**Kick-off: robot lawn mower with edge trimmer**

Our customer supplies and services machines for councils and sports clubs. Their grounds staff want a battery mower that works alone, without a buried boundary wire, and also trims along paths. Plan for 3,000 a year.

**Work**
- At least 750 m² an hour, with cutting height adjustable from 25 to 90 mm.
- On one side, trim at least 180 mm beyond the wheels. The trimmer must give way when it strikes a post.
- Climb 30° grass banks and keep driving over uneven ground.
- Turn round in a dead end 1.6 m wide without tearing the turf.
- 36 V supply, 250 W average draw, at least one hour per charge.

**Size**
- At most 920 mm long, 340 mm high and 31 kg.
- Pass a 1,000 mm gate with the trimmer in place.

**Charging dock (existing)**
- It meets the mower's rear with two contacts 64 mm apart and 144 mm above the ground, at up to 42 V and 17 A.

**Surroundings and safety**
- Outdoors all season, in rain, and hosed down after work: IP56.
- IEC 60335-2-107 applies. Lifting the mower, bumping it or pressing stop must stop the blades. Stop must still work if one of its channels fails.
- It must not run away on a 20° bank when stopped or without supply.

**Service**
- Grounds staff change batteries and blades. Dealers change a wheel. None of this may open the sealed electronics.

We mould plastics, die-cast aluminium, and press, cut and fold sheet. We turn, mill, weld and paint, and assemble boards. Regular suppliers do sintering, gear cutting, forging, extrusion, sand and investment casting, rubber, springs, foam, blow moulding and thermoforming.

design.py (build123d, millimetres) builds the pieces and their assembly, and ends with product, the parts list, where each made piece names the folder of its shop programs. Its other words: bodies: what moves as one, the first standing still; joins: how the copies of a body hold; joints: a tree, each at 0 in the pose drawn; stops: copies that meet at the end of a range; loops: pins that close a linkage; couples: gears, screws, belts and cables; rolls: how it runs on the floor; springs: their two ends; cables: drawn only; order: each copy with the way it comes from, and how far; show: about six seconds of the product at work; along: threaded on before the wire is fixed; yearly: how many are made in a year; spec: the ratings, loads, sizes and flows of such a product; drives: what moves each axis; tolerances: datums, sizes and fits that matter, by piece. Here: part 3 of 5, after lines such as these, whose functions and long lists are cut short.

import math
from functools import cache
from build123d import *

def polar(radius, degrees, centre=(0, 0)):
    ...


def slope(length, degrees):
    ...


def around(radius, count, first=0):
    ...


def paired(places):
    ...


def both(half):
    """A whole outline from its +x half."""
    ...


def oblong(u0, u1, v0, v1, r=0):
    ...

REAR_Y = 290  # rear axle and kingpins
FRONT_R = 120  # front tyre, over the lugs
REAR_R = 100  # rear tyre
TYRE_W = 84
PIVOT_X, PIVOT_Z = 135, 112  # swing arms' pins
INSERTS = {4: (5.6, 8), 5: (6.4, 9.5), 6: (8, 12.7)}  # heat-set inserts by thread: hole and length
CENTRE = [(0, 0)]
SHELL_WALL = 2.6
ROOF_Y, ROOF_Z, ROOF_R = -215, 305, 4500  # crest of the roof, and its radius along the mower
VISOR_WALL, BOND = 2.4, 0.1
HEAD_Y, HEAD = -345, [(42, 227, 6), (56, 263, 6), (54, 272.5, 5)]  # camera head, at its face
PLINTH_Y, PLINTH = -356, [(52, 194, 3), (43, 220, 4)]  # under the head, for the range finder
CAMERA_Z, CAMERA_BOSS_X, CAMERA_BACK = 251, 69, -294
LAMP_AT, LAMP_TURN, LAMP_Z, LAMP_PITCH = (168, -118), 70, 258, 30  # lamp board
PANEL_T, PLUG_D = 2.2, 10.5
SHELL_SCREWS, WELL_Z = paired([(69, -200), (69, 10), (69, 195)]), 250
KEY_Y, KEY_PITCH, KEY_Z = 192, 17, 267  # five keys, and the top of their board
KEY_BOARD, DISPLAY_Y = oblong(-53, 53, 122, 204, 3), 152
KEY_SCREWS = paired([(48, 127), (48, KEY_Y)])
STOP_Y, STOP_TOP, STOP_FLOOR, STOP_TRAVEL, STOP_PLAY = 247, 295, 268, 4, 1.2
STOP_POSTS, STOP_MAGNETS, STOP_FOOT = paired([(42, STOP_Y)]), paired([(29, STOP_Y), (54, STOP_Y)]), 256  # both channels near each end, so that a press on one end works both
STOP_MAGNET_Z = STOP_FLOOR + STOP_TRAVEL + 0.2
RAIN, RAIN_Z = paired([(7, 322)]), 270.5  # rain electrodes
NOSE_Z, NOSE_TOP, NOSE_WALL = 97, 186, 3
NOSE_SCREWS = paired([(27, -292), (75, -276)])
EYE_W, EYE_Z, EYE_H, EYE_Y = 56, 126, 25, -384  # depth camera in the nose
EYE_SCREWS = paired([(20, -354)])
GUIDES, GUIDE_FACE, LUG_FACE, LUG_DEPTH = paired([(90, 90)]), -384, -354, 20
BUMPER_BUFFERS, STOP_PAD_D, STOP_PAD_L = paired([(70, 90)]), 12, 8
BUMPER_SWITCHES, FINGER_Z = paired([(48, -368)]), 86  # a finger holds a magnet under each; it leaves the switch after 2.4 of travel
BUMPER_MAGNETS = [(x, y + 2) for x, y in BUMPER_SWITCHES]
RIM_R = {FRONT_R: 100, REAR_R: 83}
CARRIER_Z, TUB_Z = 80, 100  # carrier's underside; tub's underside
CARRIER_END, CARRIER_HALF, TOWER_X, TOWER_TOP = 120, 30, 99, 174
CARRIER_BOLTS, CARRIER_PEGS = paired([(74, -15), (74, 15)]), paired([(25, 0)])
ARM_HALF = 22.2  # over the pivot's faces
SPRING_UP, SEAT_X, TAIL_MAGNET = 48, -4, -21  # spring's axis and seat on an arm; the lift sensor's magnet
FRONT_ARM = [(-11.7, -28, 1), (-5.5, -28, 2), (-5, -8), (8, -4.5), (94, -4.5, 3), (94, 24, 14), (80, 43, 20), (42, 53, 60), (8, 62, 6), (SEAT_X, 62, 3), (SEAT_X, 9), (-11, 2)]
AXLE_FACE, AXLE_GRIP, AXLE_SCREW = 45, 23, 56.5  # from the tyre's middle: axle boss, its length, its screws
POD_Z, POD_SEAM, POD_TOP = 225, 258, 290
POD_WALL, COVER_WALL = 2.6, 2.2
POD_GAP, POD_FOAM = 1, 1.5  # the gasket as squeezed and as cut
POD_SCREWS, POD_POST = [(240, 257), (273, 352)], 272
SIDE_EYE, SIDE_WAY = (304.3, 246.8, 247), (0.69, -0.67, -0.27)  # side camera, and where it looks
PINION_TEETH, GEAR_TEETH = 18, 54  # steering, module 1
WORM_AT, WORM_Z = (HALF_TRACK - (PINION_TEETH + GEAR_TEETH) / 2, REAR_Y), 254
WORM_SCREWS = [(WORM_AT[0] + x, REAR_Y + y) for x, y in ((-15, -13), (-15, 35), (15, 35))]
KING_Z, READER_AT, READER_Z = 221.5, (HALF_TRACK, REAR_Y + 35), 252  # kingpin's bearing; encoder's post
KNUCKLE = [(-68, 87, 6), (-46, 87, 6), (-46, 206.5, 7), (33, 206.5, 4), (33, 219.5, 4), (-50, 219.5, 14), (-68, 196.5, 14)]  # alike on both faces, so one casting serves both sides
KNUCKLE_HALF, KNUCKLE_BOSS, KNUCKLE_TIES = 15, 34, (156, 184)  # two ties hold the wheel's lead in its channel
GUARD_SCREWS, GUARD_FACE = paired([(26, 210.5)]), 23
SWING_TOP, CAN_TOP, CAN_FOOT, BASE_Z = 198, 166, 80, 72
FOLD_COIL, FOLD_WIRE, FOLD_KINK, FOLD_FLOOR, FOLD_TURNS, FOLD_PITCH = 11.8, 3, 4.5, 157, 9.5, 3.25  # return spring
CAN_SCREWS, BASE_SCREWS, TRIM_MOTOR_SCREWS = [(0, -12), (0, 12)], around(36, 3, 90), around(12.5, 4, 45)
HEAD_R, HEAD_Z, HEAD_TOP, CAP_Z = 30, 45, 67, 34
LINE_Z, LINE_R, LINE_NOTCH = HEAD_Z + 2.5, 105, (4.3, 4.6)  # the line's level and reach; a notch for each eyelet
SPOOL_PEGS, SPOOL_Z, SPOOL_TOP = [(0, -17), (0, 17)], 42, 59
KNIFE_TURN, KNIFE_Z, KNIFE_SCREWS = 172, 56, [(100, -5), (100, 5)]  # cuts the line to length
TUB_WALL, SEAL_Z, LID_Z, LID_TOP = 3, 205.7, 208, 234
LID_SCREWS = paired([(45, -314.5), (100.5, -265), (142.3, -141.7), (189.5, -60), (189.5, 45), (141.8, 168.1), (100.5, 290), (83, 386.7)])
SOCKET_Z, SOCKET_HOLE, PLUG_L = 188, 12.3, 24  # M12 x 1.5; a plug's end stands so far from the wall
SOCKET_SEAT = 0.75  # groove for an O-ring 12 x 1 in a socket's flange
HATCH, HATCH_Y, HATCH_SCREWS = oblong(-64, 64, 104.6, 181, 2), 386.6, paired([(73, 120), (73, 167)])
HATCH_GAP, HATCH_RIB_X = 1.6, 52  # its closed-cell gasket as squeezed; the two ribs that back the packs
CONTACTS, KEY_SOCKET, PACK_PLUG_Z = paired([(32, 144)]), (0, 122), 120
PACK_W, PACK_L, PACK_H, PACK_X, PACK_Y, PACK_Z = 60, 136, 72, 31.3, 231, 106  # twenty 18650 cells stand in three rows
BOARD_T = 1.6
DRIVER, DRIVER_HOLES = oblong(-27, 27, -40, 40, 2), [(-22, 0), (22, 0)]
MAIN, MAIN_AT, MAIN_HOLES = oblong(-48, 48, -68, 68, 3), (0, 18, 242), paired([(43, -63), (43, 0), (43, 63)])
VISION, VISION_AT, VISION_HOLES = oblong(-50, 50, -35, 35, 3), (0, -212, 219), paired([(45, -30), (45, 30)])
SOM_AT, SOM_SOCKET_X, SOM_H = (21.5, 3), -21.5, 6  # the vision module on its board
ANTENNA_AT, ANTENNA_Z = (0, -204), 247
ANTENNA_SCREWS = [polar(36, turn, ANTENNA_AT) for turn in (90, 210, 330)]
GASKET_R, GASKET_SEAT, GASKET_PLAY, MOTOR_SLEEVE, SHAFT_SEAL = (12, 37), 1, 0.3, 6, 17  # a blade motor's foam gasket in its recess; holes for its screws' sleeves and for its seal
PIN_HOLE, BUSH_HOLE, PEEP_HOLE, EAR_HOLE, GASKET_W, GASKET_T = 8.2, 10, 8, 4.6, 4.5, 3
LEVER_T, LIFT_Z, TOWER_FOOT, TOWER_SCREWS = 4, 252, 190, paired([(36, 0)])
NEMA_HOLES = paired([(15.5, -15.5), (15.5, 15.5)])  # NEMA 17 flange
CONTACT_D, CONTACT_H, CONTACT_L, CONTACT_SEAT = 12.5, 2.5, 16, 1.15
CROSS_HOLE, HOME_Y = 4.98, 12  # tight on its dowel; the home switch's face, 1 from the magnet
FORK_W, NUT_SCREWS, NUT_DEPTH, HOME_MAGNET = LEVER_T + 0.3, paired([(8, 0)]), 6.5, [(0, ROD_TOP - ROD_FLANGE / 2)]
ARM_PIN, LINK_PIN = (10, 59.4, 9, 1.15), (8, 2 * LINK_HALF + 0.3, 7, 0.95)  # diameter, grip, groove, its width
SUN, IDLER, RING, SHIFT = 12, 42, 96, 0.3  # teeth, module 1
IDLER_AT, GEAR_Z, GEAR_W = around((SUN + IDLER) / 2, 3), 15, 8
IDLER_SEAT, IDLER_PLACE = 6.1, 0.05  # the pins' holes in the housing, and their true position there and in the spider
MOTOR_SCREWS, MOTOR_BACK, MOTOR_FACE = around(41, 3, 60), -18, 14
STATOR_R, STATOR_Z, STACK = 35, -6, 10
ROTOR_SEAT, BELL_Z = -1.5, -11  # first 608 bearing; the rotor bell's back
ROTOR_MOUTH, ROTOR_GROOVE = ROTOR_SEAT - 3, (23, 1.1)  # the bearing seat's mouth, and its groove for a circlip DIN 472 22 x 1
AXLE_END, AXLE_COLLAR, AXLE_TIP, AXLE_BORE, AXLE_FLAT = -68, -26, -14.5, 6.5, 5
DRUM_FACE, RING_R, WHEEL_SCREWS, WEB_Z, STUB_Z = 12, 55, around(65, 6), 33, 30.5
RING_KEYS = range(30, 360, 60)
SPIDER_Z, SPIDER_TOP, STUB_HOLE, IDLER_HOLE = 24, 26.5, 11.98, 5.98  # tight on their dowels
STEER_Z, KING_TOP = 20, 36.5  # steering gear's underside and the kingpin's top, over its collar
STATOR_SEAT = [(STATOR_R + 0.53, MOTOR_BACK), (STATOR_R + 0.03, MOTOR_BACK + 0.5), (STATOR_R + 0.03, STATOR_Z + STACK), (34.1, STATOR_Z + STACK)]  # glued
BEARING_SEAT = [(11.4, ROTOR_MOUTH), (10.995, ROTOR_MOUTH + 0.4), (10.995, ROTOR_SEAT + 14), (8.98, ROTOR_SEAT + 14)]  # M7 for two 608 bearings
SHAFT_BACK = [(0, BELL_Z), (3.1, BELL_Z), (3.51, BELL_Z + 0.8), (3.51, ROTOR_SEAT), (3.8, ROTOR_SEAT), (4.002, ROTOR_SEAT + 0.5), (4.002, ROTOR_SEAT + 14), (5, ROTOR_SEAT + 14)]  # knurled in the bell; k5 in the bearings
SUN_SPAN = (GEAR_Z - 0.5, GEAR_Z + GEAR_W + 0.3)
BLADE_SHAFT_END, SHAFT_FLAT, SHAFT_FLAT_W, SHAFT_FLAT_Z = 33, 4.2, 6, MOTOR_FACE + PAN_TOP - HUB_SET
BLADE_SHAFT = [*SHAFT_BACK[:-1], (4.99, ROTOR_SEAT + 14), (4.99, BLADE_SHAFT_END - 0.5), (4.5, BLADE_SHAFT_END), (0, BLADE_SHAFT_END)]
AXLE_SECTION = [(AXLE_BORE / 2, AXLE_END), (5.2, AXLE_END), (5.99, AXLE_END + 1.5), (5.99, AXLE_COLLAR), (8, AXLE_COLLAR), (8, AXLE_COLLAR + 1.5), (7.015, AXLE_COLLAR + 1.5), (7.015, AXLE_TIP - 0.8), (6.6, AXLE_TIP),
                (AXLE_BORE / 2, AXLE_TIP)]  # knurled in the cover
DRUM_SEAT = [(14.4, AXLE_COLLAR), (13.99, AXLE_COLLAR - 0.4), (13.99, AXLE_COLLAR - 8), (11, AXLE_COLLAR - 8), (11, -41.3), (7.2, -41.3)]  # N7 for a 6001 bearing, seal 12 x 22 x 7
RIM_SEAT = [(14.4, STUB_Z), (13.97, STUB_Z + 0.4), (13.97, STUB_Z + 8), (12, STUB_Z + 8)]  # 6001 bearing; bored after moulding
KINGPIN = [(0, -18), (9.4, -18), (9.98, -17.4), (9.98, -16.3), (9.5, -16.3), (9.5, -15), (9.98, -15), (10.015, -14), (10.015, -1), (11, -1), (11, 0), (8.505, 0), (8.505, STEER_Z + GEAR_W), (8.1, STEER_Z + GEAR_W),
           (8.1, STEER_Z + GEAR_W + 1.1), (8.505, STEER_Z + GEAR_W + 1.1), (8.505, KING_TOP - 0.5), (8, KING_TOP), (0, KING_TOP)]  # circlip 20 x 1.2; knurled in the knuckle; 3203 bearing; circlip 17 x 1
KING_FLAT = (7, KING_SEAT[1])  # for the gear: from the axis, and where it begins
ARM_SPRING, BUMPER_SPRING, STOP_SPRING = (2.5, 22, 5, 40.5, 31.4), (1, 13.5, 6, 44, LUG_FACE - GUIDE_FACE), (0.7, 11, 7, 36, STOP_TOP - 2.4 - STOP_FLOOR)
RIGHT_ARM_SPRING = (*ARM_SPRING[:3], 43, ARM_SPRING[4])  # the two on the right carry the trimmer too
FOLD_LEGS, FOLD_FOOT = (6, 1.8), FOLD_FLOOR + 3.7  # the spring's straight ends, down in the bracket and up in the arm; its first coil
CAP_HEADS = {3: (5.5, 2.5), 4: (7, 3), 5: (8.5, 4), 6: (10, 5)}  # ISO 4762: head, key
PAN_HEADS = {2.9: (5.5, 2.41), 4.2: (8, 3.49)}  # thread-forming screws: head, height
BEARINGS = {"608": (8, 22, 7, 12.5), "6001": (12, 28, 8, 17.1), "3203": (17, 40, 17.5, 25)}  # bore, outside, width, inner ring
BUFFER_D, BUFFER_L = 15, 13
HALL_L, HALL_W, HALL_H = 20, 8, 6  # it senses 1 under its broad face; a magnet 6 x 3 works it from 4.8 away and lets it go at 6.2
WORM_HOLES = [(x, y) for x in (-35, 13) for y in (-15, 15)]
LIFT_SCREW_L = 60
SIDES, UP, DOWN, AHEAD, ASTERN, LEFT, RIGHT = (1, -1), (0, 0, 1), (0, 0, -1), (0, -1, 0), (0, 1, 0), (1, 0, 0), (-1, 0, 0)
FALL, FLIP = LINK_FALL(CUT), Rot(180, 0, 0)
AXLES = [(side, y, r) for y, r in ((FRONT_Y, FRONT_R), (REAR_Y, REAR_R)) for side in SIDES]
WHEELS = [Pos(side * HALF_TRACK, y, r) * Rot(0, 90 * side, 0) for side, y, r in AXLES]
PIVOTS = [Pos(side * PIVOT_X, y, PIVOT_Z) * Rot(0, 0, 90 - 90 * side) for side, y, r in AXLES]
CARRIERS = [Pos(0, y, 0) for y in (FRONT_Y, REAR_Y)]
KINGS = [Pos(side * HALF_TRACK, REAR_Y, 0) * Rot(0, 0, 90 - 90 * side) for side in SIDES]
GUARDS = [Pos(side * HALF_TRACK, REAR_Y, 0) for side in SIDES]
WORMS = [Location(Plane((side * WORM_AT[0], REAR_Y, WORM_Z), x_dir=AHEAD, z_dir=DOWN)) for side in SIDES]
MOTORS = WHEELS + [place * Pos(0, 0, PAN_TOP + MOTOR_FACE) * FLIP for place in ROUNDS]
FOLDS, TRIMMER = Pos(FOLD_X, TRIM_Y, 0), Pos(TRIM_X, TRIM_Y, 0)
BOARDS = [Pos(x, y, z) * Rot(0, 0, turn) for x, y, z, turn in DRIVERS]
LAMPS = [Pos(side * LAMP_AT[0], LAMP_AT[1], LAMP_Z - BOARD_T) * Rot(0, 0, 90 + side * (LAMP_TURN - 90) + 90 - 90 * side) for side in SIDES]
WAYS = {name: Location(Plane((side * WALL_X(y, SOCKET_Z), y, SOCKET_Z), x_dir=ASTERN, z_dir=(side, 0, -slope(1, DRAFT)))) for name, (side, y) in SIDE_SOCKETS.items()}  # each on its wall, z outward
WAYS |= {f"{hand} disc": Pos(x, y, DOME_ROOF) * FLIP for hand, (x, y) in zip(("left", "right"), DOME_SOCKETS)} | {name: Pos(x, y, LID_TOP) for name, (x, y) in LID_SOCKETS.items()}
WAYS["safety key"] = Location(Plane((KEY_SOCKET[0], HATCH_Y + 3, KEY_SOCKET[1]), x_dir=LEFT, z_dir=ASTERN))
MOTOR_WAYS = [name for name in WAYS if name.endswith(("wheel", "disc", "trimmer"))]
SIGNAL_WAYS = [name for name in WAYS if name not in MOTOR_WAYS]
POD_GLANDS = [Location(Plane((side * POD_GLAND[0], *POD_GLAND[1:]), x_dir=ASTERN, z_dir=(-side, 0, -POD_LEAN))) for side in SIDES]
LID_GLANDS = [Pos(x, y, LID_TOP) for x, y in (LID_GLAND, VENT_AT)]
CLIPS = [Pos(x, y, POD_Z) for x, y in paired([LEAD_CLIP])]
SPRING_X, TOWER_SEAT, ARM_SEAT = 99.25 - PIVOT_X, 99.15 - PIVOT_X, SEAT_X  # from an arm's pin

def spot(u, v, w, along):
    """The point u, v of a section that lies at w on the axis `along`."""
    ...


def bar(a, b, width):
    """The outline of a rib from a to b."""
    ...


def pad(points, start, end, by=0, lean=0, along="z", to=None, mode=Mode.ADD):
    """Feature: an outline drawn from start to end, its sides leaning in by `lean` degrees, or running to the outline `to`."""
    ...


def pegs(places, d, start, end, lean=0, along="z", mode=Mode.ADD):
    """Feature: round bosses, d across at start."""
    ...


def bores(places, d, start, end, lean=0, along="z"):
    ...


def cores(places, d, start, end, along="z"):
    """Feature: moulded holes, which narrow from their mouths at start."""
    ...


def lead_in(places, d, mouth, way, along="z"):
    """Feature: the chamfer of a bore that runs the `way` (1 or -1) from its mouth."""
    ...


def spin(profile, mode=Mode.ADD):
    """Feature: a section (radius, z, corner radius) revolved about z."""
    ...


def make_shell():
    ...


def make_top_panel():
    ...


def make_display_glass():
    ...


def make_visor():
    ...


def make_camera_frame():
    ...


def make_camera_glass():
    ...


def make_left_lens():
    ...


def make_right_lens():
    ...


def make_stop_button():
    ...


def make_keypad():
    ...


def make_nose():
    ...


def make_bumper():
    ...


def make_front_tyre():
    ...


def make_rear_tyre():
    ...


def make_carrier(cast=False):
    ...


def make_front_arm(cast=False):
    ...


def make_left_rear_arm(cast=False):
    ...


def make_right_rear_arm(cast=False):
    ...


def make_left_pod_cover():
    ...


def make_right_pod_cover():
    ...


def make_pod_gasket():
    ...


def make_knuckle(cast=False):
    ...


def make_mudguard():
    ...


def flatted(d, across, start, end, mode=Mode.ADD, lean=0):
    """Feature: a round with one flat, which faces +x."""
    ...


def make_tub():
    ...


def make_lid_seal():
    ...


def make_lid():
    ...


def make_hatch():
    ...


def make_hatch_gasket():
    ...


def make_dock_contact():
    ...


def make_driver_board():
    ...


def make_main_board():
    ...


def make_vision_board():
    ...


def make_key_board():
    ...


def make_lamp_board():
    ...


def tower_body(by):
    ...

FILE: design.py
def make_lift_tower():
    with BuildPart() as tower:
        add(tower_body(0))
        pad(oblong(-43, 43, -9, 9, 6), TOWER_FOOT, TOWER_FOOT + 3)
        add(tower_body(3), mode=Mode.SUBTRACT)
        for x in (-2.6, 2.6):  # back the home switch
            pad(oblong(x - 0.9, x + 0.9, HOME_Y + HALL_H, 24.5), LIFT_Z - 2, LIFT_Z - 3 - HALL_L, lean=0.5)
        bores(CENTRE, 22.2, LIFT_Z - 3, LIFT_Z)
        bores(NEMA_HOLES, 3.4, LIFT_Z - 3, LIFT_Z)
        bores(TOWER_SCREWS, 4.6, TOWER_FOOT, TOWER_FOOT + 3)
    return tower.part


def pin_section(d, length, groove, clip):
    """A headed pin that hangs from z = 0, with an E-clip's groove `length` under its head."""
    r = d / 2 - 0.03
    return [(0, -length - clip - 2.5), (r - 0.6, -length - clip - 2.5), (r, -length - clip - 1.9), (r, -length - clip), (groove / 2, -length - clip), (groove / 2, -length), (r, -length),
            (r, 0), (0.7 * d, 0), (0.7 * d, 0.3 * d - 0.6), (0.7 * d - 0.6, 0.3 * d), (0, 0.3 * d)]


def make_arm_pin():
    with BuildPart() as pin:
        spin(pin_section(*ARM_PIN))
    return pin.part


def make_link_pin():
    with BuildPart() as pin:
        spin(pin_section(*LINK_PIN))
    return pin.part


def teeth(count, shift=0.0, thin=0.06, tip=1.0, root=1.25, turn=0.0):
    """The sketch of an involute wheel of module 1 and 20 degrees, with a tooth `turn` pitches from +x."""
    pitch, angle = count / 2, math.radians(20)
    base, outer, inner = pitch * math.cos(angle), pitch + shift + tip, pitch + shift - root
    involute = lambda a: math.tan(a) - a
    half = lambda r: math.degrees((math.pi / 2 + 2 * shift * math.tan(angle) - thin) / count + involute(angle) - involute(math.acos(min(base / r, 1))))
    low = max(inner, base)
    radii = [low, (low + outer) / 2, outer]
    edges = []
    for k in range(count):
        at = lambda r, way, step=0: polar(r, (k + step + turn) * 360 / count + way * half(r))
        rise, fall = [at(r, -1) for r in radii], [at(r, 1) for r in radii[::-1]]
        edges += [Edge.make_three_point_arc(*rise), Edge.make_line(rise[-1], fall[0]), Edge.make_three_point_arc(*fall)]
        gap = [fall[-1], *([at(inner, 1), at(inner, -1, 1)] if low - inner > 0.4 else []), at(low, -1, 1)]
        if 0 < low - inner <= 0.4:
            edges.append(Edge.make_three_point_arc(gap[0], polar(inner, (k + 0.5 + turn) * 360 / count), gap[1]))
        else:
            edges += [Edge.make_line(a, b) for a, b in zip(gap, gap[1:])]
    return Face(Wire(edges))


def toothed(sketch, start, end, mode=Mode.ADD):
    return extrude(sketch.moved(Pos(0, 0, start)), amount=end - start, dir=(0, 0, 1), mode=mode)


def make_motor_housing(cast=False):
    seat, lip = STATOR_SEAT[-1][1], BEARING_SEAT[-1][1]
    with BuildPart() as housing:
        pegs(CENTRE, 77, MOTOR_BACK, MOTOR_FACE, 1)
        pegs(MOTOR_SCREWS, 9.4, MOTOR_BACK, MOTOR_FACE, 1)
        wall = [(STATOR_R - 0.3, MOTOR_BACK), (STATOR_R - 0.9, seat - 0.3)] if cast else STATOR_SEAT
        bore = [(10.75, ROTOR_MOUTH), (10.2, lip - 0.3), (9, lip - 0.3)] if cast else BEARING_SEAT
        spin([(0, MOTOR_BACK), *wall, (33.9, MOTOR_FACE - 3, 0.8), (14.4, MOTOR_FACE - 3, 1), (13.9, ROTOR_MOUTH), *bore, (8.9, MOTOR_FACE), (0, MOTOR_FACE)], Mode.SUBTRACT)
        if not cast:
            bores(CENTRE, ROTOR_GROOVE[0], ROTOR_SEAT, ROTOR_SEAT - ROTOR_GROOVE[1])
            bores(MOTOR_SCREWS, 4.3, MOTOR_BACK, MOTOR_FACE)
            bores(IDLER_AT, IDLER_SEAT, MOTOR_FACE - 3, MOTOR_FACE)
    return housing.part


def make_motor_cover(cast=False):
    with BuildPart() as cover:
        spin([(0, AXLE_COLLAR + 1.5), (10.7, AXLE_COLLAR + 1.5), (11, MOTOR_BACK - 3, 1), (38.3, MOTOR_BACK - 3), (38.5, MOTOR_BACK), (STATOR_R - 0.05, MOTOR_BACK), (STATOR_R - 0.2, MOTOR_BACK + 2),
              (32.4, MOTOR_BACK + 2), (32.2, MOTOR_BACK, 0.8), (11, MOTOR_BACK, 1), (10.7, AXLE_TIP), (0, AXLE_TIP)])
        pegs(MOTOR_SCREWS, 9.4, MOTOR_BACK, MOTOR_BACK - 6, 2)
        if cast:
            bores(CENTRE, 13.6, AXLE_TIP, AXLE_COLLAR + 1.5, 3)
        else:
            bores(CENTRE, 14, AXLE_TIP, AXLE_COLLAR)
            bores(MOTOR_SCREWS, 4, MOTOR_BACK, MOTOR_BACK - 6)
    return cover.part


def make_rotor_bell(blank=False):
    with BuildPart() as bell:
        spin([(3.4 if blank else 3.5, BELL_Z), (22, BELL_Z), (22, BELL_Z + 3), (19.98, BELL_Z + 3), (19.98, BELL_Z + 17), (17, BELL_Z + 17), (17, BELL_Z + 3), (6, BELL_Z + 3), (6, ROTOR_SEAT), (3.4 if blank else 3.5, ROTOR_SEAT)])
    return bell.part


def make_pinion_shaft():
    with BuildPart() as shaft:
        spin([*SHAFT_BACK, (5, SUN_SPAN[0]), (0, SUN_SPAN[0])])
        toothed(teeth(SUN, SHIFT), *SUN_SPAN)
    return shaft.part


def make_blade_shaft():
    with BuildPart() as shaft:
        spin(BLADE_SHAFT)
        pad(oblong(SHAFT_FLAT, 6, -6, 6), SHAFT_FLAT_Z - SHAFT_FLAT_W / 2, SHAFT_FLAT_Z + SHAFT_FLAT_W / 2, mode=Mode.SUBTRACT)
    return shaft.part


def make_idler():
    low, high = GEAR_Z + 0.2, GEAR_Z + GEAR_W - 0.2
    with BuildPart() as idler:
        toothed(teeth(IDLER, -SHIFT, 0.12, turn=0.5), low, high)
        for face, floor in ((low, low + 2.4), (high, high - 2.4)):
            bores(CENTRE, 33, face, floor, 3)
        pegs(CENTRE, 11.6, low + 3.8, MOTOR_FACE + 0.15, 1)
        pegs(CENTRE, 11.6, low + 3.8, SPIDER_Z - 0.15, 1)
        bores(CENTRE, 6.2, MOTOR_FACE, SPIDER_Z)
    return idler.part


def make_ring_gear():
    with BuildPart() as ring:
        pegs(CENTRE, 2 * RING_R - 0.2, GEAR_Z, GEAR_Z + GEAR_W)
        toothed(teeth(RING, -SHIFT, -0.1, 1.25, 0.35, 0.5), GEAR_Z, GEAR_Z + GEAR_W, Mode.SUBTRACT)
        for turn in RING_KEYS:
            pad(bar(polar(RING_R - 2.4, turn), polar(RING_R + 2, turn), 4.2), GEAR_Z, GEAR_Z + GEAR_W, mode=Mode.SUBTRACT)
    return ring.part


def make_spider(cast=False):
    with BuildPart() as spider:
        pegs(CENTRE, 72, SPIDER_Z, SPIDER_TOP, 3)
        for place in MOTOR_SCREWS:
            pad(bar((0, 0), place, 9.4), SPIDER_Z, SPIDER_TOP, lean=3)
        pegs(MOTOR_SCREWS, 9.6, SPIDER_Z, SPIDER_TOP, 3)
        pegs(MOTOR_SCREWS, 9.6, SPIDER_Z, MOTOR_FACE, 2)
        for place in IDLER_AT:
            pad(bar((0, 0), place, 3), SPIDER_TOP - 1, SPIDER_TOP + 2, lean=3)
        pegs(IDLER_AT, 12, SPIDER_TOP - 1, SPIDER_TOP + 2.5, 3)
        spin([(0, SPIDER_Z), (10.5, SPIDER_Z), (10.2, STUB_Z - 1), (8.4, STUB_Z - 1), (8.3, STUB_Z), (0, STUB_Z)])
        if cast:
            bores(CENTRE, 11.6, STUB_Z, SPIDER_Z, 3.5)
        else:
            bores(CENTRE, STUB_HOLE, STUB_Z, SPIDER_Z)
            bores(IDLER_AT, IDLER_HOLE, STUB_Z, SPIDER_Z)
            lead_in(CENTRE, STUB_HOLE, STUB_Z, -1)
            lead_in(IDLER_AT, IDLER_HOLE, SPIDER_TOP + 2.5, -1)
            bores(MOTOR_SCREWS, 4.3, STUB_Z, MOTOR_FACE)
    return spider.part


def make_axle():
    with BuildPart() as axle:
        spin(AXLE_SECTION)
        for way in (1, -1):
            pad(oblong(-7, 7, way * AXLE_FLAT, way * 7), AXLE_END, -AXLE_FACE, mode=Mode.SUBTRACT)  # their shoulders stop on the seat
    return axle.part


def make_drum(cast=False):
    seat = [(13.75, AXLE_COLLAR), (13.3, AXLE_COLLAR - 7.7), (10.75, AXLE_COLLAR - 7.7), (10.3, -41), (7, -41)] if cast else DRUM_SEAT
    groove = [(58.1, DRUM_FACE), (58, DRUM_FACE - 1.5), (55.4, DRUM_FACE - 1.5), (55.3, DRUM_FACE)]
    with BuildPart() as drum:
        spin([(6.9 if cast else 7.2, -43), (14.2, -43, 1), (14.6, -36.5, 1), (17.4, -36.5, 1), (17.8, -29, 2), (49.6, -29, 4), (51, DRUM_FACE - 4, 1), (60.8, DRUM_FACE - 4), (61, DRUM_FACE), *groove,
              (RING_R - 0.05, DRUM_FACE), (RING_R - 0.15, GEAR_Z), (49.8, GEAR_Z), (48.5, DRUM_FACE), (47.1, AXLE_COLLAR, 2), *seat])
        pegs(WHEEL_SCREWS, 11, DRUM_FACE, DRUM_FACE - 9, 2)
        if not cast:
            bores(WHEEL_SCREWS, 4, DRUM_FACE, DRUM_FACE - 9)
    return drum.part


def rim(radius, moulded=False):
    bore = [(13.6, STUB_Z), (13.5, STUB_Z + 7.7), (12, STUB_Z + 7.7)] if moulded else RIM_SEAT
    seat, half, top = RIM_R[radius], TYRE_W / 2 - 1, GEAR_Z + GEAR_W
    narrow = seat - slope(2 * half, 0.5)
    with BuildPart() as wheel:
        spin([(0, half + 0.7), (16, half + 0.7, 2), (17, WEB_Z + 3, 1), (seat - 3.2, WEB_Z + 3, 1), (seat - 2.8, half), (seat, half), (narrow, -half), (narrow - 2, -half), (seat - 3.4, WEB_Z, 1.5),
              (RING_R + 3.3, WEB_Z, 0.8), (RING_R + 3.1, DRUM_FACE), (RING_R + 0.15, DRUM_FACE), (RING_R - 0.05, WEB_Z, 0.8), (17, WEB_Z, 0.8), (16.9, STUB_Z), *bore, (12, STUB_Z + 8.8), (0, STUB_Z + 8.8)])
        pegs(WHEEL_SCREWS, 9, DRUM_FACE, WEB_Z + 1, -0.5)
        for turn in range(0, 360, 30):
            pad(bar(polar(RING_R + 2, turn), polar(seat - 2, turn), 1.8), DRUM_FACE + 3, WEB_Z + 1, lean=-0.5)
        for turn in RING_KEYS:
            pad(bar(polar(RING_R - 2.1, turn), polar(RING_R + 1, turn), 3.8), GEAR_Z, WEB_Z + 1, lean=-0.5)  # key
            pad(bar(polar(RING_R - 4.5, turn), polar(RING_R + 1, turn), 2.4), top + 0.05, WEB_Z + 1, lean=-0.5)  # holds the ring down
        cores(WHEEL_SCREWS, 4.9, DRUM_FACE, WEB_Z + 3)
    return wheel.part


def make_front_rim():
    return rim(FRONT_R)


def make_rear_rim():
    return rim(REAR_R)


def make_wheel_trim():
    star = [(*polar(r, turn + step), corner) for turn in range(0, 360, 60) for r, step, corner in ((75, -7, 4), (75, 7, 4), (34, 30, 9))]
    with BuildPart() as trim:
        pad(star, WEB_Z + 3, WEB_Z + 5.5, lean=20)
        spin([(18.2, WEB_Z + 3), (24, WEB_Z + 3), (24, WEB_Z + 5.5), (20.4, WEB_Z + 7.5), (18.2, WEB_Z + 7.5)])
        bores(CENTRE, 36.4, WEB_Z + 3, WEB_Z + 9, -1)
        bores(WHEEL_SCREWS, 4.5, WEB_Z, WEB_Z + 9)
    return trim.part


def make_kingpin():
    with BuildPart() as pin:
        spin(KINGPIN)
        pad(oblong(KING_FLAT[0], 10, -10, 10), KING_FLAT[1], KING_TOP, mode=Mode.SUBTRACT)
    return pin.part


def make_steering_gear():
    with BuildPart() as gear:
        toothed(teeth(GEAR_TEETH, thin=0.08), STEER_Z, STEER_Z + GEAR_W)
        pegs(CENTRE, 22.4, KING_FLAT[1], STEER_Z)
        flatted(17.06, 15.56, KING_FLAT[1], STEER_Z + GEAR_W, Mode.SUBTRACT)
    return gear.part


def make_steering_pinion():
    with BuildPart() as pinion:
        toothed(teeth(PINION_TEETH, thin=0.1, root=1.2), 0, GEAR_W + 1)
        flatted(8.06, 7.06, 0, GEAR_W + 1, Mode.SUBTRACT)
    return pinion.part


def coil(wire, outer, turns, free, fitted):
    with BuildPart() as spring:
        pegs(CENTRE, outer, 0, fitted)
        bores(CENTRE, outer - 2 * wire, 0, fitted)
    return spring.part

def make_arm_spring():
    return coil(*ARM_SPRING)


def make_right_arm_spring():
    return coil(*RIGHT_ARM_SPRING)


def make_bumper_spring():
    return coil(*BUMPER_SPRING)


def make_stop_spring():
    return coil(*STOP_SPRING)


def make_fold_spring():
    """1.3 N m as fitted; wound left-hand, so that the fold winds it tighter."""
    low, high, half = FOLD_FOOT, FOLD_FOOT + FOLD_TURNS * FOLD_PITCH, FOLD_WIRE / 2
    with BuildPart() as spring:
        spin(oblong(FOLD_COIL - half, FOLD_COIL + half, low - half, high + half))
        for x, z, way, leg in ((FOLD_COIL, low, -1, FOLD_LEGS[0]), (-FOLD_COIL, high, 1, FOLD_LEGS[1])):
            knee = z + way * FOLD_KINK
            pegs([(x, FOLD_KINK)], FOLD_WIRE - 0.1, knee, knee + way * leg)
            revolve(Face(Wire.make_circle(half - 0.05, Plane((x, FOLD_KINK, knee)))), Axis((x, 0, knee), (-way, 0, 0)), 90)
    return spring.part


def socket(key, top, depth):
    """Feature: a hexagon socket."""
    pad(around(key / math.sqrt(3), 6), top, top - depth, mode=Mode.SUBTRACT)


def cap_screw(d, length):
    head, key = CAP_HEADS[d]
    with BuildPart() as screw:
        spin([(0, -length), (0.39 * d, -length), (d / 2, 0.12 * d - length), (d / 2, 0), (head / 2, 0), (head / 2, 0.9 * d), (0.45 * head, d), (0, d)])
        socket(key, d, 0.55 * d)
    return screw.part


def button_screw(length):
    with BuildPart() as screw:
        spin([(0, -length), (1.55, -length), (2, 0.5 - length), (2, 0), (3.8, 0), (3.8, 0.4), (3, 1.5), (1.7, 2.2), (0, 2.2)])
        socket(2.5, 2.2, 1.4)
    return screw.part


def set_screw(length):
    with BuildPart() as screw:
        spin([(0, -length), (1.55, -length), (2, 0.5 - length), (2, 0), (0, 0)])
        socket(2, 0, 2)
    return screw.part


def tapping_screw(d, length):
    head, high = PAN_HEADS[d]
    with BuildPart() as screw:
        spin([(0, -length), (0.1 * d, -length), (d / 2, 0.8 * d - length), (d / 2, 0), (head / 2, 0), (head / 2, 0.58 * high), (0.33 * head, high), (0, high)])
        socket(0.6 * d, high, 0.55 * high)
    return screw.part


def shoulder_screw():
    with BuildPart() as screw:
        spin([(0, -11), (2.4, -11), (3, -10.4), (3, -2.6), (2.3, -2.6), (2.3, 0), (4, 0), (4, 50), (6.5, 50), (6.5, 55), (6, 55.5), (0, 55.5)])
        socket(4, 55.5, 3.3)
    return screw.part


def ring(bore, outside, start, end):
    with BuildPart() as plain:
        pegs(CENTRE, outside, start, end)
        bores(CENTRE, bore, start, end)
    return plain.part


def insert(d):
    """As set: its knurl, 0.7 larger, has melted into the wall."""
    return ring(d, INSERTS[d][0], -INSERTS[d][1], 0)


def nut(d, flats, high):
    with BuildPart() as body:
        pad(around(flats / math.sqrt(3), 6), 0, high)
        bores(CENTRE, d, 0, high)
    return body.part


def dowel(d, length):
    with BuildPart() as pin:
        spin([(0, 0), (0.4 * d, 0), (d / 2, 0.1 * d), (d / 2, length - 0.1 * d), (0.4 * d, length), (0, length)])
    return pin.part


def bearing(name):
    """Inner and outer ring."""
    bore, outside, width, inner = BEARINGS[name]
    return ring(bore, inner, 0, width), ring(inner + 0.5, outside, 0, width)


def bush(bore, length, flange):
    with BuildPart() as body:
        spin([(bore / 2, 1), (flange / 2, 1), (flange / 2, 0), (bore / 2 + 1, 0), (bore / 2 + 1, 1.8 - length), (bore / 2 + 0.55, 1 - length), (bore / 2, 1 - length)])
    return body.part


def lip_seal(bore):
    r = bore / 2
    with BuildPart() as seal:
        spin([(r + 1.5, 0), (10.6, 0), (11, 0.7), (11, 7), (9.7, 7), (9.6, 2), (r + 2, 2), (r + 2.1, 6.6), (r + 1.4, 6.6), (r, 5), (r + 1.4, 2)])
    return seal.part


def thin_seal():
    with BuildPart() as seal:
        spin([(6, 0), (SHAFT_SEAL / 2, 0), (SHAFT_SEAL / 2, 3), (7.3, 3), (7.3, 1), (6.6, 1), (5.6, 2.8), (5, 2.4)])
    return seal.part


def e_clip(groove, outside, thick):
    with BuildPart() as clip:
        add(ring(groove, outside, 0, thick))
        pad([(0, -0.4 * groove), (outside, -0.45 * groove), (outside, 0.45 * groove), (0, 0.4 * groove)], 0, thick, mode=Mode.SUBTRACT)
    return clip.part


def circlip(groove, thick):
    eyes = [(groove / 2 + 1.6, y) for y in (-3.4, 3.4)]
    with BuildPart() as clip:
        pegs([(-0.4, 0)], groove + 3.8, 0, thick)
        pegs(eyes, 3.6, 0, thick)
        bores(CENTRE, groove, 0, thick)
        pad(oblong(0, groove, -1.65, 1.65), 0, thick, mode=Mode.SUBTRACT)
        bores(eyes, 1.7, 0, thick)
    return clip.part


def bore_circlip(groove, thick):
    eyes = [polar(groove / 2 - 2.2, turn) for turn in (-25, 25)]
    with BuildPart() as clip:
        pegs(CENTRE, groove, 0, thick)
        bores([(0.5, 0)], groove - 4, 0, thick)
        pad(oblong(0, groove, eyes[0][1], eyes[1][1]), 0, thick, mode=Mode.SUBTRACT)
        pegs(eyes, 4, 0, thick)
        bores(eyes, 2, 0, thick)
    return clip.part


def o_ring(bore, cord):
    with BuildPart() as seal:
        Torus((bore + cord) / 2, cord / 2)
    return seal.part


def gland(vent=False):
    with BuildPart() as body:
        pegs(CENTRE, 12, -10 if vent else -8, 5.5)
        pad(around(8.66, 6), 0, 3.5)
        if vent:
            pegs(CENTRE, 15, 3.5, 7, 5)
        else:
            spin([(0, 5.5), (8.4, 5.5), (8.35, 16), (7.6, 19), (6, 22), (0, 22)])
        bores(CENTRE, 7, -10, 4 if vent else 22)
    return body.part


def panel_socket():
    """It goes in from inside; its flange seals on the wall."""
    with BuildPart() as body:
        pad(around(9.2, 6), -TUB_WALL - 2.5, -TUB_WALL)
        bores(CENTRE, 14.6, -TUB_WALL - SOCKET_SEAT, -TUB_WALL)
        pegs(CENTRE, 12, -9, 7)
        bores(CENTRE, 8, -3, 7)
        lead_in(CENTRE, 8, 7, -1)
    return body.part


def lead_plug():
    """Slim enough to pass an axle's seat."""
    with BuildPart() as body:
        spin([(0, -2.8), (3.5, -2.8), (4, -2.3), (4, 7), (4.9, 7), (4.9, PLUG_L - 4), (3.3, PLUG_L), (0, PLUG_L)])
    return body.part


def safety_key():
    with BuildPart() as key:
        spin([(0, -2.8), (3.5, -2.8), (4, -2.3), (4, 7), (7, 7), (7, 11), (0, 11)])
        pad(oblong(-10, 10, 10, 22, 3), -2, 2, along="y")
    return key.part


def battery():
    with BuildPart() as pack:
        pad(oblong(-PACK_W / 2, PACK_W / 2, 0, PACK_L, 4), 0, PACK_H)
        pad(oblong(-10, 10, PACK_PLUG_Z - PACK_Z - 3.5, PACK_PLUG_Z - PACK_Z + 3.5, 2), PACK_L, PACK_L - 7, along="y", mode=Mode.SUBTRACT)  # its socket
    return pack.part


def pack_plug():
    with BuildPart() as plug:
        pad(oblong(-10, 10, -3.5, 3.5, 2), -6.8, 0, -0.02, along="y")  # it grips in the pack's socket
        pad(oblong(-12, 12, -5, 5, 2), 0, 12, along="y")
    return plug.part


def cable_lug():
    with BuildPart() as lug:
        pad(oblong(-4.25, 9.5, -4.25, 4.25, 4), 0, 1.7)
        pegs([(0, 2.4)], 4.8, 7, 15.75, along="x")
        bores([(0, 2.4)], 3.1, 8.75, 15.75, along="x")
        bores(CENTRE, 5.3, 0, 1.7)
    return lug.part


def p_clip():
    with BuildPart() as clip:
        pad(oblong(-5, 5, -5, 10), -2.4, 0)
        pegs([(10, -3.8)], 7.4, -5, 5, along="x")
        bores([(10, -3.8)], 5, -5, 5, along="x")
        bores(CENTRE, 4.3, -2.4, 0)
    return clip.part


def cable_tie():
    leg = oblong(KNUCKLE[0][0], KNUCKLE[1][0], -KNUCKLE_HALF, KNUCKLE_HALF)
    with BuildPart() as tie:
        pad([(x, y, 0.3) for x, y, r in leg], -1.8, 1.8, -1.2)
        pad(oblong(KNUCKLE[0][0] - 4.6, KNUCKLE[0][0] - 0.5, -3.2, 3.2, 1), -3.1, 3.1)
        pad(leg, -1.8, 1.8, mode=Mode.SUBTRACT)
    return tie.part


def stop_pad():
    with BuildPart() as body:
        spin([(0, -8), (2.5, -8), (3.05, -7), (3.05, 0), (STOP_PAD_D / 2, 0), (STOP_PAD_D / 2 - 0.5, STOP_PAD_L, 1.5), (0, STOP_PAD_L)])
    return body.part


def cable_plug():
    with BuildPart() as body:
        spin([(2.5, 2), (9, 2, 0.8), (9, 0), (7, 0), (7, -9), (2.5, -9)])
    return body.part


def blanking_plug():
    with BuildPart() as body:
        spin([(0, 0), (PLUG_D / 2, 0), (PLUG_D / 2, -5), (PLUG_D / 2 - 1, -6), (0, -6)])
    return body.part


def buffer():
    with BuildPart() as body:
        spin([(0, -4.5), (2, -4.5), (2, 0), (BUFFER_D / 2, 0), (BUFFER_D / 2, BUFFER_L), (0, BUFFER_L)])
    return body.part


def block(x0, x1, y0, y1, z0, z1, r=0):
    with BuildPart() as body:
        pad(oblong(x0, x1, y0, y1, r), z0, z1)
    return body.part


def stator_stack():
    with BuildPart() as stack:
        add(ring(51, 2 * STATOR_R, STATOR_Z, STATOR_Z + STACK))
        with Locations((0, 0, STATOR_Z + STACK / 2)), PolarLocations(25.5, 18):
            Box(2.4, 1.2, STACK, mode=Mode.SUBTRACT)  # slot mouths
    return stack.part


def stator_windings():
    with BuildPart() as windings:
        for face, way in ((STATOR_Z, -1), (STATOR_Z + STACK, 1)):
            spin([(26.8, face), (33, face), (33, face + way * 3.5), (31.5, face + way * 5), (28.3, face + way * 5), (26.8, face + way * 3.5)])
    return windings.part


def hall_board():
    top = STATOR_Z - 5
    with BuildPart() as sensors:
        add(ring(51.8, 63.8, top - 1.2, top))
        pad(oblong(-40, 0, -40, 40), top - 2, top, mode=Mode.SUBTRACT)
        for turn in (-12, 0, 12):
            pad(bar(polar(25.7, turn), polar(26.6, turn), 2.8), top - 0.5, STATOR_Z - 0.2)
    return sensors.part


def rotor_ring():
    with BuildPart() as rotor:
        add(ring(40, 49.8, STATOR_Z - 2, STATOR_Z + STACK + 2))
        with Locations((0, 0, STATOR_Z + STACK / 2)), PolarLocations(24.9, 20):
            Box(5.4, 0.5, STACK + 4, mode=Mode.SUBTRACT)  # between the magnets
    return rotor.part


def worm_gearbox():
    with BuildPart() as box:
        pad(oblong(-40, 18, -20, 20, 3), -33, 0)
        pegs(CENTRE, 13, 0, 1)
        bores(CENTRE, 8.1, -33, 1)
        bores(WORM_HOLES, 4, 0, -6)
    return box.part


def worm_motor():
    with BuildPart() as motor:
        pegs([(0, -16.5)], 31.5, -40, -92, along="x")
        pegs([(0, -16.5)], 12.6, -92, -94.4, along="x")
    return motor.part


def worm_tags():
    with BuildPart() as tags:
        for y in (-10.4, 10.4):
            pad(oblong(-100, -92, y - 0.25, y + 0.25), -17.9, -15.1)
        bores([(-96, -16.5)], 1.2, -12, 12, along="y")
    return tags.part


def worm_shaft():
    with BuildPart() as shaft:
        pegs(CENTRE, 8, -33, 3)
        flatted(8, 7, 3, 15)
    return shaft.part


def stepper():
    with BuildPart() as motor:
        pad(both([(16.65, -21.15), (21.15, -16.65), (21.15, 16.65), (16.65, 21.15)]), -34, 0)
        pegs(CENTRE, 22, 0, 2)
        bores(CENTRE, 8.2, 2, -7)
        bores(NEMA_HOLES, 3, 0, -4.5)
        pad(oblong(-8, 8, -22, -15), -31, -26, mode=Mode.SUBTRACT)  # socket for its plug
    return motor.part


def lead_screw():
    with BuildPart() as screw:
        spin([(0, -6.8), (4, -6.8), (4, LIFT_SCREW_L - 0.8), (3.2, LIFT_SCREW_L), (0, LIFT_SCREW_L)])
    return screw.part


def lead_nut():
    with BuildPart() as body:
        pegs(CENTRE, 10.2, -10, 5)
        pegs(CENTRE, 22, 0, 3.5)
        bores(CENTRE, 8.1, -10, 5)
        bores(NUT_SCREWS, 3.5, 0, 3.5)
    return body.part


def trimmer_motor():
    with BuildPart() as motor:
        pegs(CENTRE, 42, BASE_Z + 3, BASE_Z + 65)
        bores(CENTRE, 8.1, BASE_Z + 3, BASE_Z + 58)
        bores(TRIM_MOTOR_SCREWS, 3, BASE_Z + 3, BASE_Z + 9)
    return motor.part


def trimmer_shaft():
    with BuildPart() as shaft:
        pegs(CENTRE, 8, HEAD_TOP, BASE_Z + 57.8)
        flatted(8, 7, HEAD_Z, HEAD_TOP)
        bores(CENTRE, 4, HEAD_Z, HEAD_Z + 12)
    return shaft.part


def spool_hub():
    """Its top holds the flyweight and ratchet, which let the spool slip one tooth at each start."""
    foot, top = CAP_Z + 2.5, HEAD_TOP - 2.6
    with BuildPart() as hub:
        spin([(8.1, foot), (13, foot), (13, SPOOL_Z - 0.2), (12, SPOOL_Z - 0.2), (12, SPOOL_TOP + 0.2), (22, SPOOL_TOP + 0.2), (22, top), (8.1, top)])
        bores(SPOOL_PEGS, 3.1, top, top - 4)
    return hub.part


def spool():
    with BuildPart() as reel:
        spin([(12.15, SPOOL_Z), (25, SPOOL_Z), (25, SPOOL_Z + 1.5), (14, SPOOL_Z + 1.5), (14, SPOOL_TOP - 1.5), (25, SPOOL_TOP - 1.5), (25, SPOOL_TOP), (12.15, SPOOL_TOP)])
    return reel.part


def trimmer_line():
    return ring(28, 38, SPOOL_Z + 1.7, SPOOL_TOP - 1.7)


def line_eyelet():
    with BuildPart() as eyelet:
        spin([(1.6, 26.6), (3.2, 26.6), (3.2, 27.2), (1.95, 27.2), (1.95, HEAD_R + 0.3), (3.2, HEAD_R + 0.3), (3.2, HEAD_R + 0.9), (1.6, HEAD_R + 0.9), (1.2, HEAD_R), (1.2, 27.5)])
    return eyelet.part


def line_knife():
    inner = LINE_R + 0.5
    with BuildPart() as knife:
        pad(oblong(KNIFE_SCREWS[0][0] - 4.5, inner + 1, -9, 9), KNIFE_Z - 1, KNIFE_Z)
        pad([(inner, -9), (inner + 1, -9), (inner + 1, 6), (inner + 0.1, 9), (inner, 9)], HEAD_Z - 3, KNIFE_Z - 1)
        bores(KNIFE_SCREWS, 3.2, KNIFE_Z - 1, KNIFE_Z)
    return knife.part


def encoder_reader():
    with BuildPart() as reader:
        pad(oblong(-5.5, 5.5, REAR_Y + 13.6 - READER_AT[1], 5.5, 2), 0, 5)
        bores(CENTRE, 3.4, 0, 5)
    return reader.part


def side_camera():
    with BuildPart() as camera:
        spin([(0, -9), (6, -9), (6, 1.6), (4.5, 2.4), (3.8, 2.4), (3.6, 1.6), (0, 2)])
    return camera.part


def stereo_camera():
    with BuildPart() as camera:
        pad(oblong(-75, 75, CAMERA_Z - 7, CAMERA_Z + 7, 4), CAMERA_BACK, CAMERA_BACK + 2, along="y")
        pad(oblong(-40, 40, CAMERA_Z - 11, CAMERA_Z + 13, 4), CAMERA_BACK, HEAD_Y + 13, along="y")
        pegs(paired([(29, CAMERA_Z)]), 15, HEAD_Y + 13, HEAD_Y + 3, along="y")
        pegs([(0, CAMERA_Z)], 9, HEAD_Y + 13, HEAD_Y + 5, along="y")
        bores(paired([(CAMERA_BOSS_X, CAMERA_Z)]), 3.2, CAMERA_BACK, CAMERA_BACK + 2, along="y")
    return camera.part


def nose_camera():
    with BuildPart() as camera:
        pad(oblong(-EYE_W / 2, EYE_W / 2, EYE_Z, EYE_Z + EYE_H, 3), EYE_Y, EYE_Y + 22, along="y")
        pad(oblong(-25, 25, EYE_Y + 20, EYE_SCREWS[0][1] + 5), EYE_Z, EYE_Z + 2.5)
        pad(oblong(-23, 23, EYE_Z + 4, EYE_Z + EYE_H - 4, 3), EYE_Y, EYE_Y + 1.5, lean=20, along="y", mode=Mode.SUBTRACT)  # its window
        bores(EYE_SCREWS, 3.2, EYE_Z, EYE_Z + 3)
    return camera.part


def antenna():
    with BuildPart() as patch:
        pegs([ANTENNA_AT], 84, ANTENNA_Z, ANTENNA_Z + 1.6)
        pegs([ANTENNA_AT], 60, ANTENNA_Z + 1.6, ANTENNA_Z + 8)
        pegs([ANTENNA_AT], 46, ANTENNA_Z + 8, ANTENNA_Z + 14)
        bores(ANTENNA_SCREWS, 3.2, ANTENNA_Z, ANTENNA_Z + 2)
    return patch.part


def heat_sink():
    with BuildPart() as sink:
        pad(oblong(-20, 20, -20, 20), 0, 3)
        for x in range(-18, 19, 6):
            pad(oblong(x - 0.7, x + 0.7, -20, 20), 3, 16)
    return sink.part


def aimed(places, at, way):
    """Places in the section that lies at `at`; each copy's z points along `way`."""
    along = "xyz"[[abs(c) for c in way].index(1)]
    return [Location(Plane(spot(u, v, at, along), z_dir=way)) for u, v in places]


def facing(x, y, z, way, along):
    return Location(Plane((x, y, z), x_dir=along, z_dir=way))


def laid(piece, *levels):
    """A copy at every place of the last level, within each of those before it."""
    places = [Location()]
    for level in levels:
        places = [outer * inner for outer in places for inner in (level if isinstance(level, list) else [level])]
    return [place * piece for place in places]


def lifted(*heights):
    return [Pos(0, 0, z) for z in heights]


if __name__ == "__main__":
    small, big, steer = bearing("608"), bearing("6001"), bearing("3203")
    hall, magnet = block(-HALL_L / 2, HALL_L / 2, -HALL_W / 2, HALL_W / 2, -HALL_H, 0, 1), dowel(6, 3)
    arm_pin, arm_clip, arm_bush = make_arm_pin(), e_clip(9, 18.5, 1.1), bush(10, 7, 18)
    short, long, tiny, fine = tapping_screw(4.2, 13), tapping_screw(4.2, 16), tapping_screw(2.9, 9.5), tapping_screw(2.9, 13)
    assembly = Compound(children=[
        *laid(make_tub()),  # Tub
        *laid(make_lid_seal()),  # Lid seal
        *laid(make_lid()),  # Lid
        *laid(long, aimed(LID_SCREWS, LID_Z + 3, UP)),  # Lid screw
        *laid(gland(), [LID_GLANDS[0], *POD_GLANDS]),  # Gland
        *laid(gland(vent=True), LID_GLANDS[1]),  # Vent plug
        *laid(nut(12, 18, 6), [place * Pos(0, 0, -wall - 6) for places, wall in ((LID_GLANDS, TUB_WALL), (POD_GLANDS, POD_WALL)) for place in places]),  # Gland nut
        *laid(panel_socket(), [WAYS[name] for name in MOTOR_WAYS]),  # Motor socket
        *laid(panel_socket(), [WAYS[name] for name in SIGNAL_WAYS]),  # Signal socket
        *laid(o_ring(12, 1), list(WAYS.values()), Pos(0, 0, -TUB_WALL - SOCKET_SEAT / 2)),  # Socket seal
        *laid(nut(12, 18, 6), list(WAYS.values())),  # Socket nut
        *laid(lead_plug(), [WAYS[name] for name in MOTOR_WAYS]),  # Motor plug
        *laid(lead_plug(), [WAYS[name] for name in SIGNAL_WAYS[:-1]]),  # Signal plug
        *laid(safety_key(), WAYS["safety key"]),  # Safety key
        *laid(battery(), aimed(paired([(PACK_X, PACK_Y)]), PACK_Z, UP)),  # Battery
        *laid(pack_plug(), [Pos(side * PACK_X, PACK_Y + PACK_L, PACK_PLUG_Z) for side in SIDES]),  # Pack plug
        *laid(make_hatch_gasket(), Pos(0, HATCH_Y + (GASKET_T - HATCH_GAP) / 2, 0) * Rot(90, 0, 0)),  # Hatch gasket
        *laid(make_hatch()),  # Hatch
        *laid(short, aimed(HATCH_SCREWS, HATCH_Y + 3, ASTERN)),  # Hatch screw
        *laid(o_ring(5, 1.5), aimed(CONTACTS, HATCH_Y + 3 - CONTACT_SEAT / 2, ASTERN)),  # Contact seal
        *laid(make_dock_contact(), aimed(CONTACTS, HATCH_Y + 3, ASTERN)),  # Dock contact
        *laid(ring(5.3, 10, 0, 1), aimed(CONTACTS, HATCH_Y, AHEAD)),  # Contact washer
        *laid(nut(5, 8, 2.5), aimed(CONTACTS, HATCH_Y - 1, AHEAD)),  # Stud nut
        *laid(cable_lug(), [facing(x, HATCH_Y - 3.5, z, AHEAD, (-x, 0, 0)) for x, z in CONTACTS]),  # Contact lug
        *laid(ring(5.1, 9.2, 0, 1.2), aimed(CONTACTS, HATCH_Y - 5.2, AHEAD)),  # Lock washer
        *laid(nut(5, 8, 4.7), aimed(CONTACTS, HATCH_Y - 6.4, AHEAD)),  # Contact nut
        *laid(make_driver_board(), BOARDS),  # Driver board
        *laid(tiny, BOARDS, aimed(DRIVER_HOLES, BOARD_T, UP)),  # Driver screw
        *laid(make_main_board(), Pos(*MAIN_AT)),  # Main board
        *laid(tiny, Pos(*MAIN_AT), aimed(MAIN_HOLES, BOARD_T, UP)),  # Main board screw
        *laid(make_vision_board(), Pos(*VISION_AT) * FLIP),  # Vision board
        *laid(tiny, Pos(*VISION_AT) * FLIP, aimed(VISION_HOLES, BOARD_T, UP)),  # Vision board screw
        *laid(block(-27.5, 27.5, -22.5, 22.5, 0, SOM_H, 2), Pos(*VISION_AT) * FLIP * Pos(*SOM_AT, BOARD_T)),  # Vision module
        *laid(heat_sink(), Pos(*VISION_AT) * FLIP * Pos(*SOM_AT, BOARD_T + SOM_H)),  # Heat sink
        *laid(antenna()),  # Antenna
        *laid(tiny, aimed(ANTENNA_SCREWS, ANTENNA_Z + 1.6, UP)),  # Antenna screw

        *laid(make_shell()),  # Shell
        *laid(long, aimed(SHELL_SCREWS, WELL_Z + SHELL_WALL, UP)),  # Shell screw
        *laid(make_top_panel()),  # Top panel
        *laid(blanking_plug(), [Pos(x, y, ROOF_Z - 0.2 - (y - ROOF_Y) ** 2 / (2 * ROOF_R)) for x, y in SHELL_SCREWS]),  # Screw plug
        *laid(make_display_glass()),  # Display glass
        *laid(make_visor()),  # Visor
        *laid(make_camera_frame()),  # Camera frame
        *laid(make_camera_glass()),  # Camera glass
        *laid(stereo_camera()),  # Stereo camera
        *laid(tiny, aimed(paired([(CAMERA_BOSS_X, CAMERA_Z)]), CAMERA_BACK + 2, ASTERN)),  # Stereo camera screw
        *laid(block(-34, 34, 0, 9, 205, 215, 1), Pos(0, PLINTH_Y + VISOR_WALL + BOND, 0)),  # Range finder
        *laid(make_left_lens()),  # Left lens
        *laid(make_right_lens()),  # Right lens
        *laid(make_lamp_board(), LAMPS),  # Lamp board
        *laid(tiny, LAMPS, aimed(paired([(LAMP_PITCH / 2, 0)]), 0, DOWN)),  # Lamp screw
        *laid(make_keypad()),  # Keypad
        *laid(make_key_board(), Pos(0, 0, KEY_Z - BOARD_T)),  # Key board
        *laid(block(-35, 35, -16, 16, 0, 14, 1), Pos(0, DISPLAY_Y, KEY_Z)),  # Display
        *laid(tiny, aimed(KEY_SCREWS, KEY_Z - BOARD_T, DOWN)),  # Key board screw
        *laid(fine, aimed(RAIN, RAIN_Z, UP)),  # Rain electrode
        *laid(make_stop_button()),  # Stop button
        *laid(magnet, aimed(STOP_MAGNETS, STOP_MAGNET_Z, UP)),  # Stop magnet
        *laid(make_stop_spring(), aimed(STOP_POSTS, STOP_FLOOR, UP)),  # Stop spring
        *laid(ring(4.3, 12, 0, 1), aimed(STOP_POSTS, STOP_FOOT, DOWN)),  # Stop washer
        *laid(short, aimed(STOP_POSTS, STOP_FOOT - 1, DOWN)),  # Stop screw
        *laid(hall, [facing(x, y, STOP_FLOOR - SHELL_WALL, UP, ASTERN) for x, y in STOP_MAGNETS]),  # Stop switch

        *laid(make_nose()),  # Nose
        *laid(short, aimed(NOSE_SCREWS, NOSE_Z, DOWN)),  # Nose screw
        *laid(nose_camera()),  # Nose camera
        *laid(fine, aimed(EYE_SCREWS, EYE_Z + 2.5, UP)),  # Nose camera screw
        *laid(hall, [facing(x, y, NOSE_Z - HALL_H, DOWN, LEFT) for x, y in BUMPER_SWITCHES]),  # Bumper switch
        *laid(make_bumper()),  # Bumper
        *laid(insert(6), aimed(GUIDES, GUIDE_FACE, ASTERN)),  # Bumper insert
        *laid(shoulder_screw(), aimed(GUIDES, GUIDE_FACE, ASTERN)),  # Bumper guide
        *laid(make_bumper_spring(), aimed(GUIDES, GUIDE_FACE, ASTERN)),  # Bumper spring
        *laid(stop_pad(), aimed(BUMPER_BUFFERS, GUIDE_FACE, ASTERN)),  # Bumper buffer
        *laid(magnet, aimed(BUMPER_MAGNETS, FINGER_Z + 0.06, UP)),  # Bumper magnet

        *laid(make_carrier(), CARRIERS),  # Carrier
        *laid(insert(6), CARRIERS, aimed(CARRIER_BOLTS, TUB_Z, DOWN)),  # Carrier insert
        *laid(cap_screw(6, 16), CARRIERS, aimed(CARRIER_BOLTS, TUB_Z - 4, DOWN)),  # Carrier screw
        *laid(hall, [facing(side * (CARRIER_END - 3.3), y, TUB_Z - 4 - HALL_W / 2, (side, 0, 0), ASTERN) for side, y, r in AXLES]),  # Lift switch
        *laid(make_front_arm(), PIVOTS[:2]),  # Front arm
        *laid(magnet, PIVOTS, aimed([(0, TAIL_MAGNET)], FRONT_ARM[0][0] + 0.3, LEFT)),  # Tail magnet
        *laid(make_left_rear_arm()),  # Left rear arm
        *laid(make_right_rear_arm()),  # Right rear arm
        *laid(arm_bush, PIVOTS, aimed(CENTRE, ARM_HALF, ASTERN) + aimed(CENTRE, -ARM_HALF, AHEAD)),  # Arm bush
        *laid(arm_pin, [aimed([(side * PIVOT_X, PIVOT_Z)], y - ARM_PIN[1] / 2, AHEAD)[0] for side, y, r in AXLES] + [FOLDS * Pos(0, 0, SWING_TOP)]),  # Arm pin
        *laid(arm_clip, [Pos(side * PIVOT_X, y + ARM_PIN[1] / 2, PIVOT_Z) * Rot(-90, 0, 0) * Rot(0, 0, -90) for side, y, r in AXLES] + [FOLDS * Pos(0, 0, SWING_TOP - ARM_PIN[1]) * FLIP]),  # Arm clip
        *laid(make_arm_spring(), PIVOTS[::2], aimed([(0, SPRING_UP)], SPRING_X, LEFT)),  # Arm spring
        *laid(make_right_arm_spring(), PIVOTS[1::2], aimed([(0, SPRING_UP)], SPRING_X, LEFT)),  # Right arm spring
        *laid(buffer(), PIVOTS, aimed([(0, SPRING_UP)], TOWER_SEAT, LEFT)),  # Tower buffer
        *laid(buffer(), PIVOTS, aimed([(0, SPRING_UP)], ARM_SEAT - 0.2, RIGHT)),  # Arm buffer

        *laid(make_kingpin(), KINGS, Pos(0, 0, KING_Z)),  # Kingpin
        *laid(steer[0], KINGS, lifted(KING_Z)),  # Kingpin bearing inner
        *laid(steer[1], KINGS, lifted(KING_Z)),  # Kingpin bearing outer
        *laid(make_steering_gear(), KINGS, Pos(0, 0, KING_Z)),  # Steering gear
        *laid(circlip(16.2, 1), KINGS, Pos(0, 0, KING_Z + STEER_Z + GEAR_W)),  # Kingpin circlip
        *laid(ring(17.05, 26, 0, 5), KINGS, Pos(0, 0, READER_Z)),  # Encoder ring
        *laid(encoder_reader(), [Pos(x, y, READER_Z) for x, y in paired([READER_AT])]),  # Encoder reader
        *laid(cap_screw(3, 10), aimed(paired([READER_AT]), READER_Z + 5, UP)),  # Reader screw
        *laid(worm_gearbox(), WORMS),  # Worm gearbox
        *laid(worm_motor(), WORMS),  # Worm motor
        *laid(worm_tags(), WORMS),  # Worm tags
        *laid(worm_shaft(), WORMS),  # Worm shaft
        *laid(cap_screw(4, 10), aimed([(side * x, y) for side in SIDES for x, y in WORM_SCREWS], WORM_Z - 5, DOWN)),  # Worm screw
        *laid(make_steering_pinion(), [Pos(x, y, KING_Z + STEER_Z - 0.5) * Rot(0, 0, -90) for x, y in paired([WORM_AT])]),  # Steering pinion
        *laid(side_camera(), [Location(Plane((side * SIDE_EYE[0], *SIDE_EYE[1:]), z_dir=(side * SIDE_WAY[0], *SIDE_WAY[1:]))) for side in SIDES]),  # Side camera
        *laid(make_pod_gasket(), [Pos(0, 0, POD_SEAM + POD_GAP / 2) * Rot(0, turn, 0) * Pos(0, 0, -POD_FOAM / 2) for turn in (0, 180)]),  # Pod gasket
        *laid(make_left_pod_cover()),  # Left pod cover
        *laid(make_right_pod_cover()),  # Right pod cover
        *laid(long, aimed([(side * x, y) for side in SIDES for x, y in POD_SCREWS], POD_POST - 3, DOWN)),  # Pod screw
        *laid(make_knuckle(), KINGS),  # Knuckle
        *laid(circlip(19, 1.2), KINGS, Pos(0, 0, KING_Z + KINGPIN[5][1] - 1.2)),  # Knuckle circlip
        *laid(make_mudguard(), GUARDS),  # Mudguard
        *laid(tapping_screw(4.2, 60), GUARDS, aimed(GUARD_SCREWS, GUARD_FACE, ASTERN)),  # Mudguard screw
        *laid(cable_tie(), KINGS, lifted(*KNUCKLE_TIES)),  # Cable tie
        *laid(p_clip(), CLIPS),  # Lead clip
        *laid(cap_screw(4, 8), CLIPS, aimed(CENTRE, -2.4, DOWN)),  # Lead clip screw

        *laid(make_motor_housing(), MOTORS),  # Motor housing
        *laid(make_motor_cover(), MOTORS),  # Motor cover
        *laid(stator_stack(), MOTORS),  # Stator
        *laid(stator_windings(), MOTORS),  # Stator windings
        *laid(hall_board(), MOTORS),  # Stator sensors
        *laid(rotor_ring(), MOTORS),  # Rotor
        *laid(make_rotor_bell(), MOTORS),  # Rotor bell
        *laid(small[0], MOTORS, lifted(ROTOR_SEAT + 7, ROTOR_SEAT)),  # Rotor bearing inner
        *laid(small[1], MOTORS, lifted(ROTOR_SEAT + 7, ROTOR_SEAT)),  # Rotor bearing outer
        *laid(bore_circlip(ROTOR_GROOVE[0], 1), MOTORS, lifted(ROTOR_SEAT - 1)),  # Rotor circlip
        *laid(make_pinion_shaft(), WHEELS),  # Pinion shaft
        *laid(make_idler(), WHEELS, [Pos(x, y, 0) for x, y in IDLER_AT]),  # Idler
        *laid(dowel(6, 16), WHEELS, aimed(IDLER_AT, MOTOR_FACE - 2.5, UP)),  # Idler pin
        *laid(make_spider(), WHEELS),  # Spider
        *laid(dowel(12, 14), WHEELS, Pos(0, 0, SPIDER_Z)),  # Stub axle
        *laid(cap_screw(4, 50), WHEELS, aimed(MOTOR_SCREWS, SPIDER_TOP, UP)),  # Hub motor screw
        *laid(make_axle(), WHEELS),  # Axle
        *laid(ring(5, AXLE_BORE, AXLE_END, AXLE_END + 8), WHEELS),  # Axle cable seal
        *laid(cap_screw(6, 12), WHEELS, aimed([(0, -AXLE_SCREW)], -17, AHEAD) + aimed([(0, -AXLE_SCREW)], 17, ASTERN)),  # Axle screw
        *laid(big[0], WHEELS, lifted(AXLE_COLLAR - 8, STUB_Z)),  # Wheel bearing inner
        *laid(big[1], WHEELS, lifted(AXLE_COLLAR - 8, STUB_Z)),  # Wheel bearing outer
        *laid(lip_seal(12), WHEELS, Pos(0, 0, DRUM_SEAT[-1][1])),  # Axle seal

        *laid(make_drum(), WHEELS),  # Drum
        *laid(o_ring(111, 2), WHEELS, Pos(0, 0, DRUM_FACE - 0.75)),  # Drum seal
        *laid(make_ring_gear(), WHEELS),  # Ring gear
        *laid(make_front_rim(), WHEELS[:2]),  # Front rim
        *laid(make_rear_rim(), WHEELS[2:]),  # Rear rim
        *laid(make_front_tyre(), WHEELS[:2]),  # Front tyre
        *laid(make_rear_tyre(), WHEELS[2:]),  # Rear tyre
        *laid(make_wheel_trim(), WHEELS),  # Wheel trim
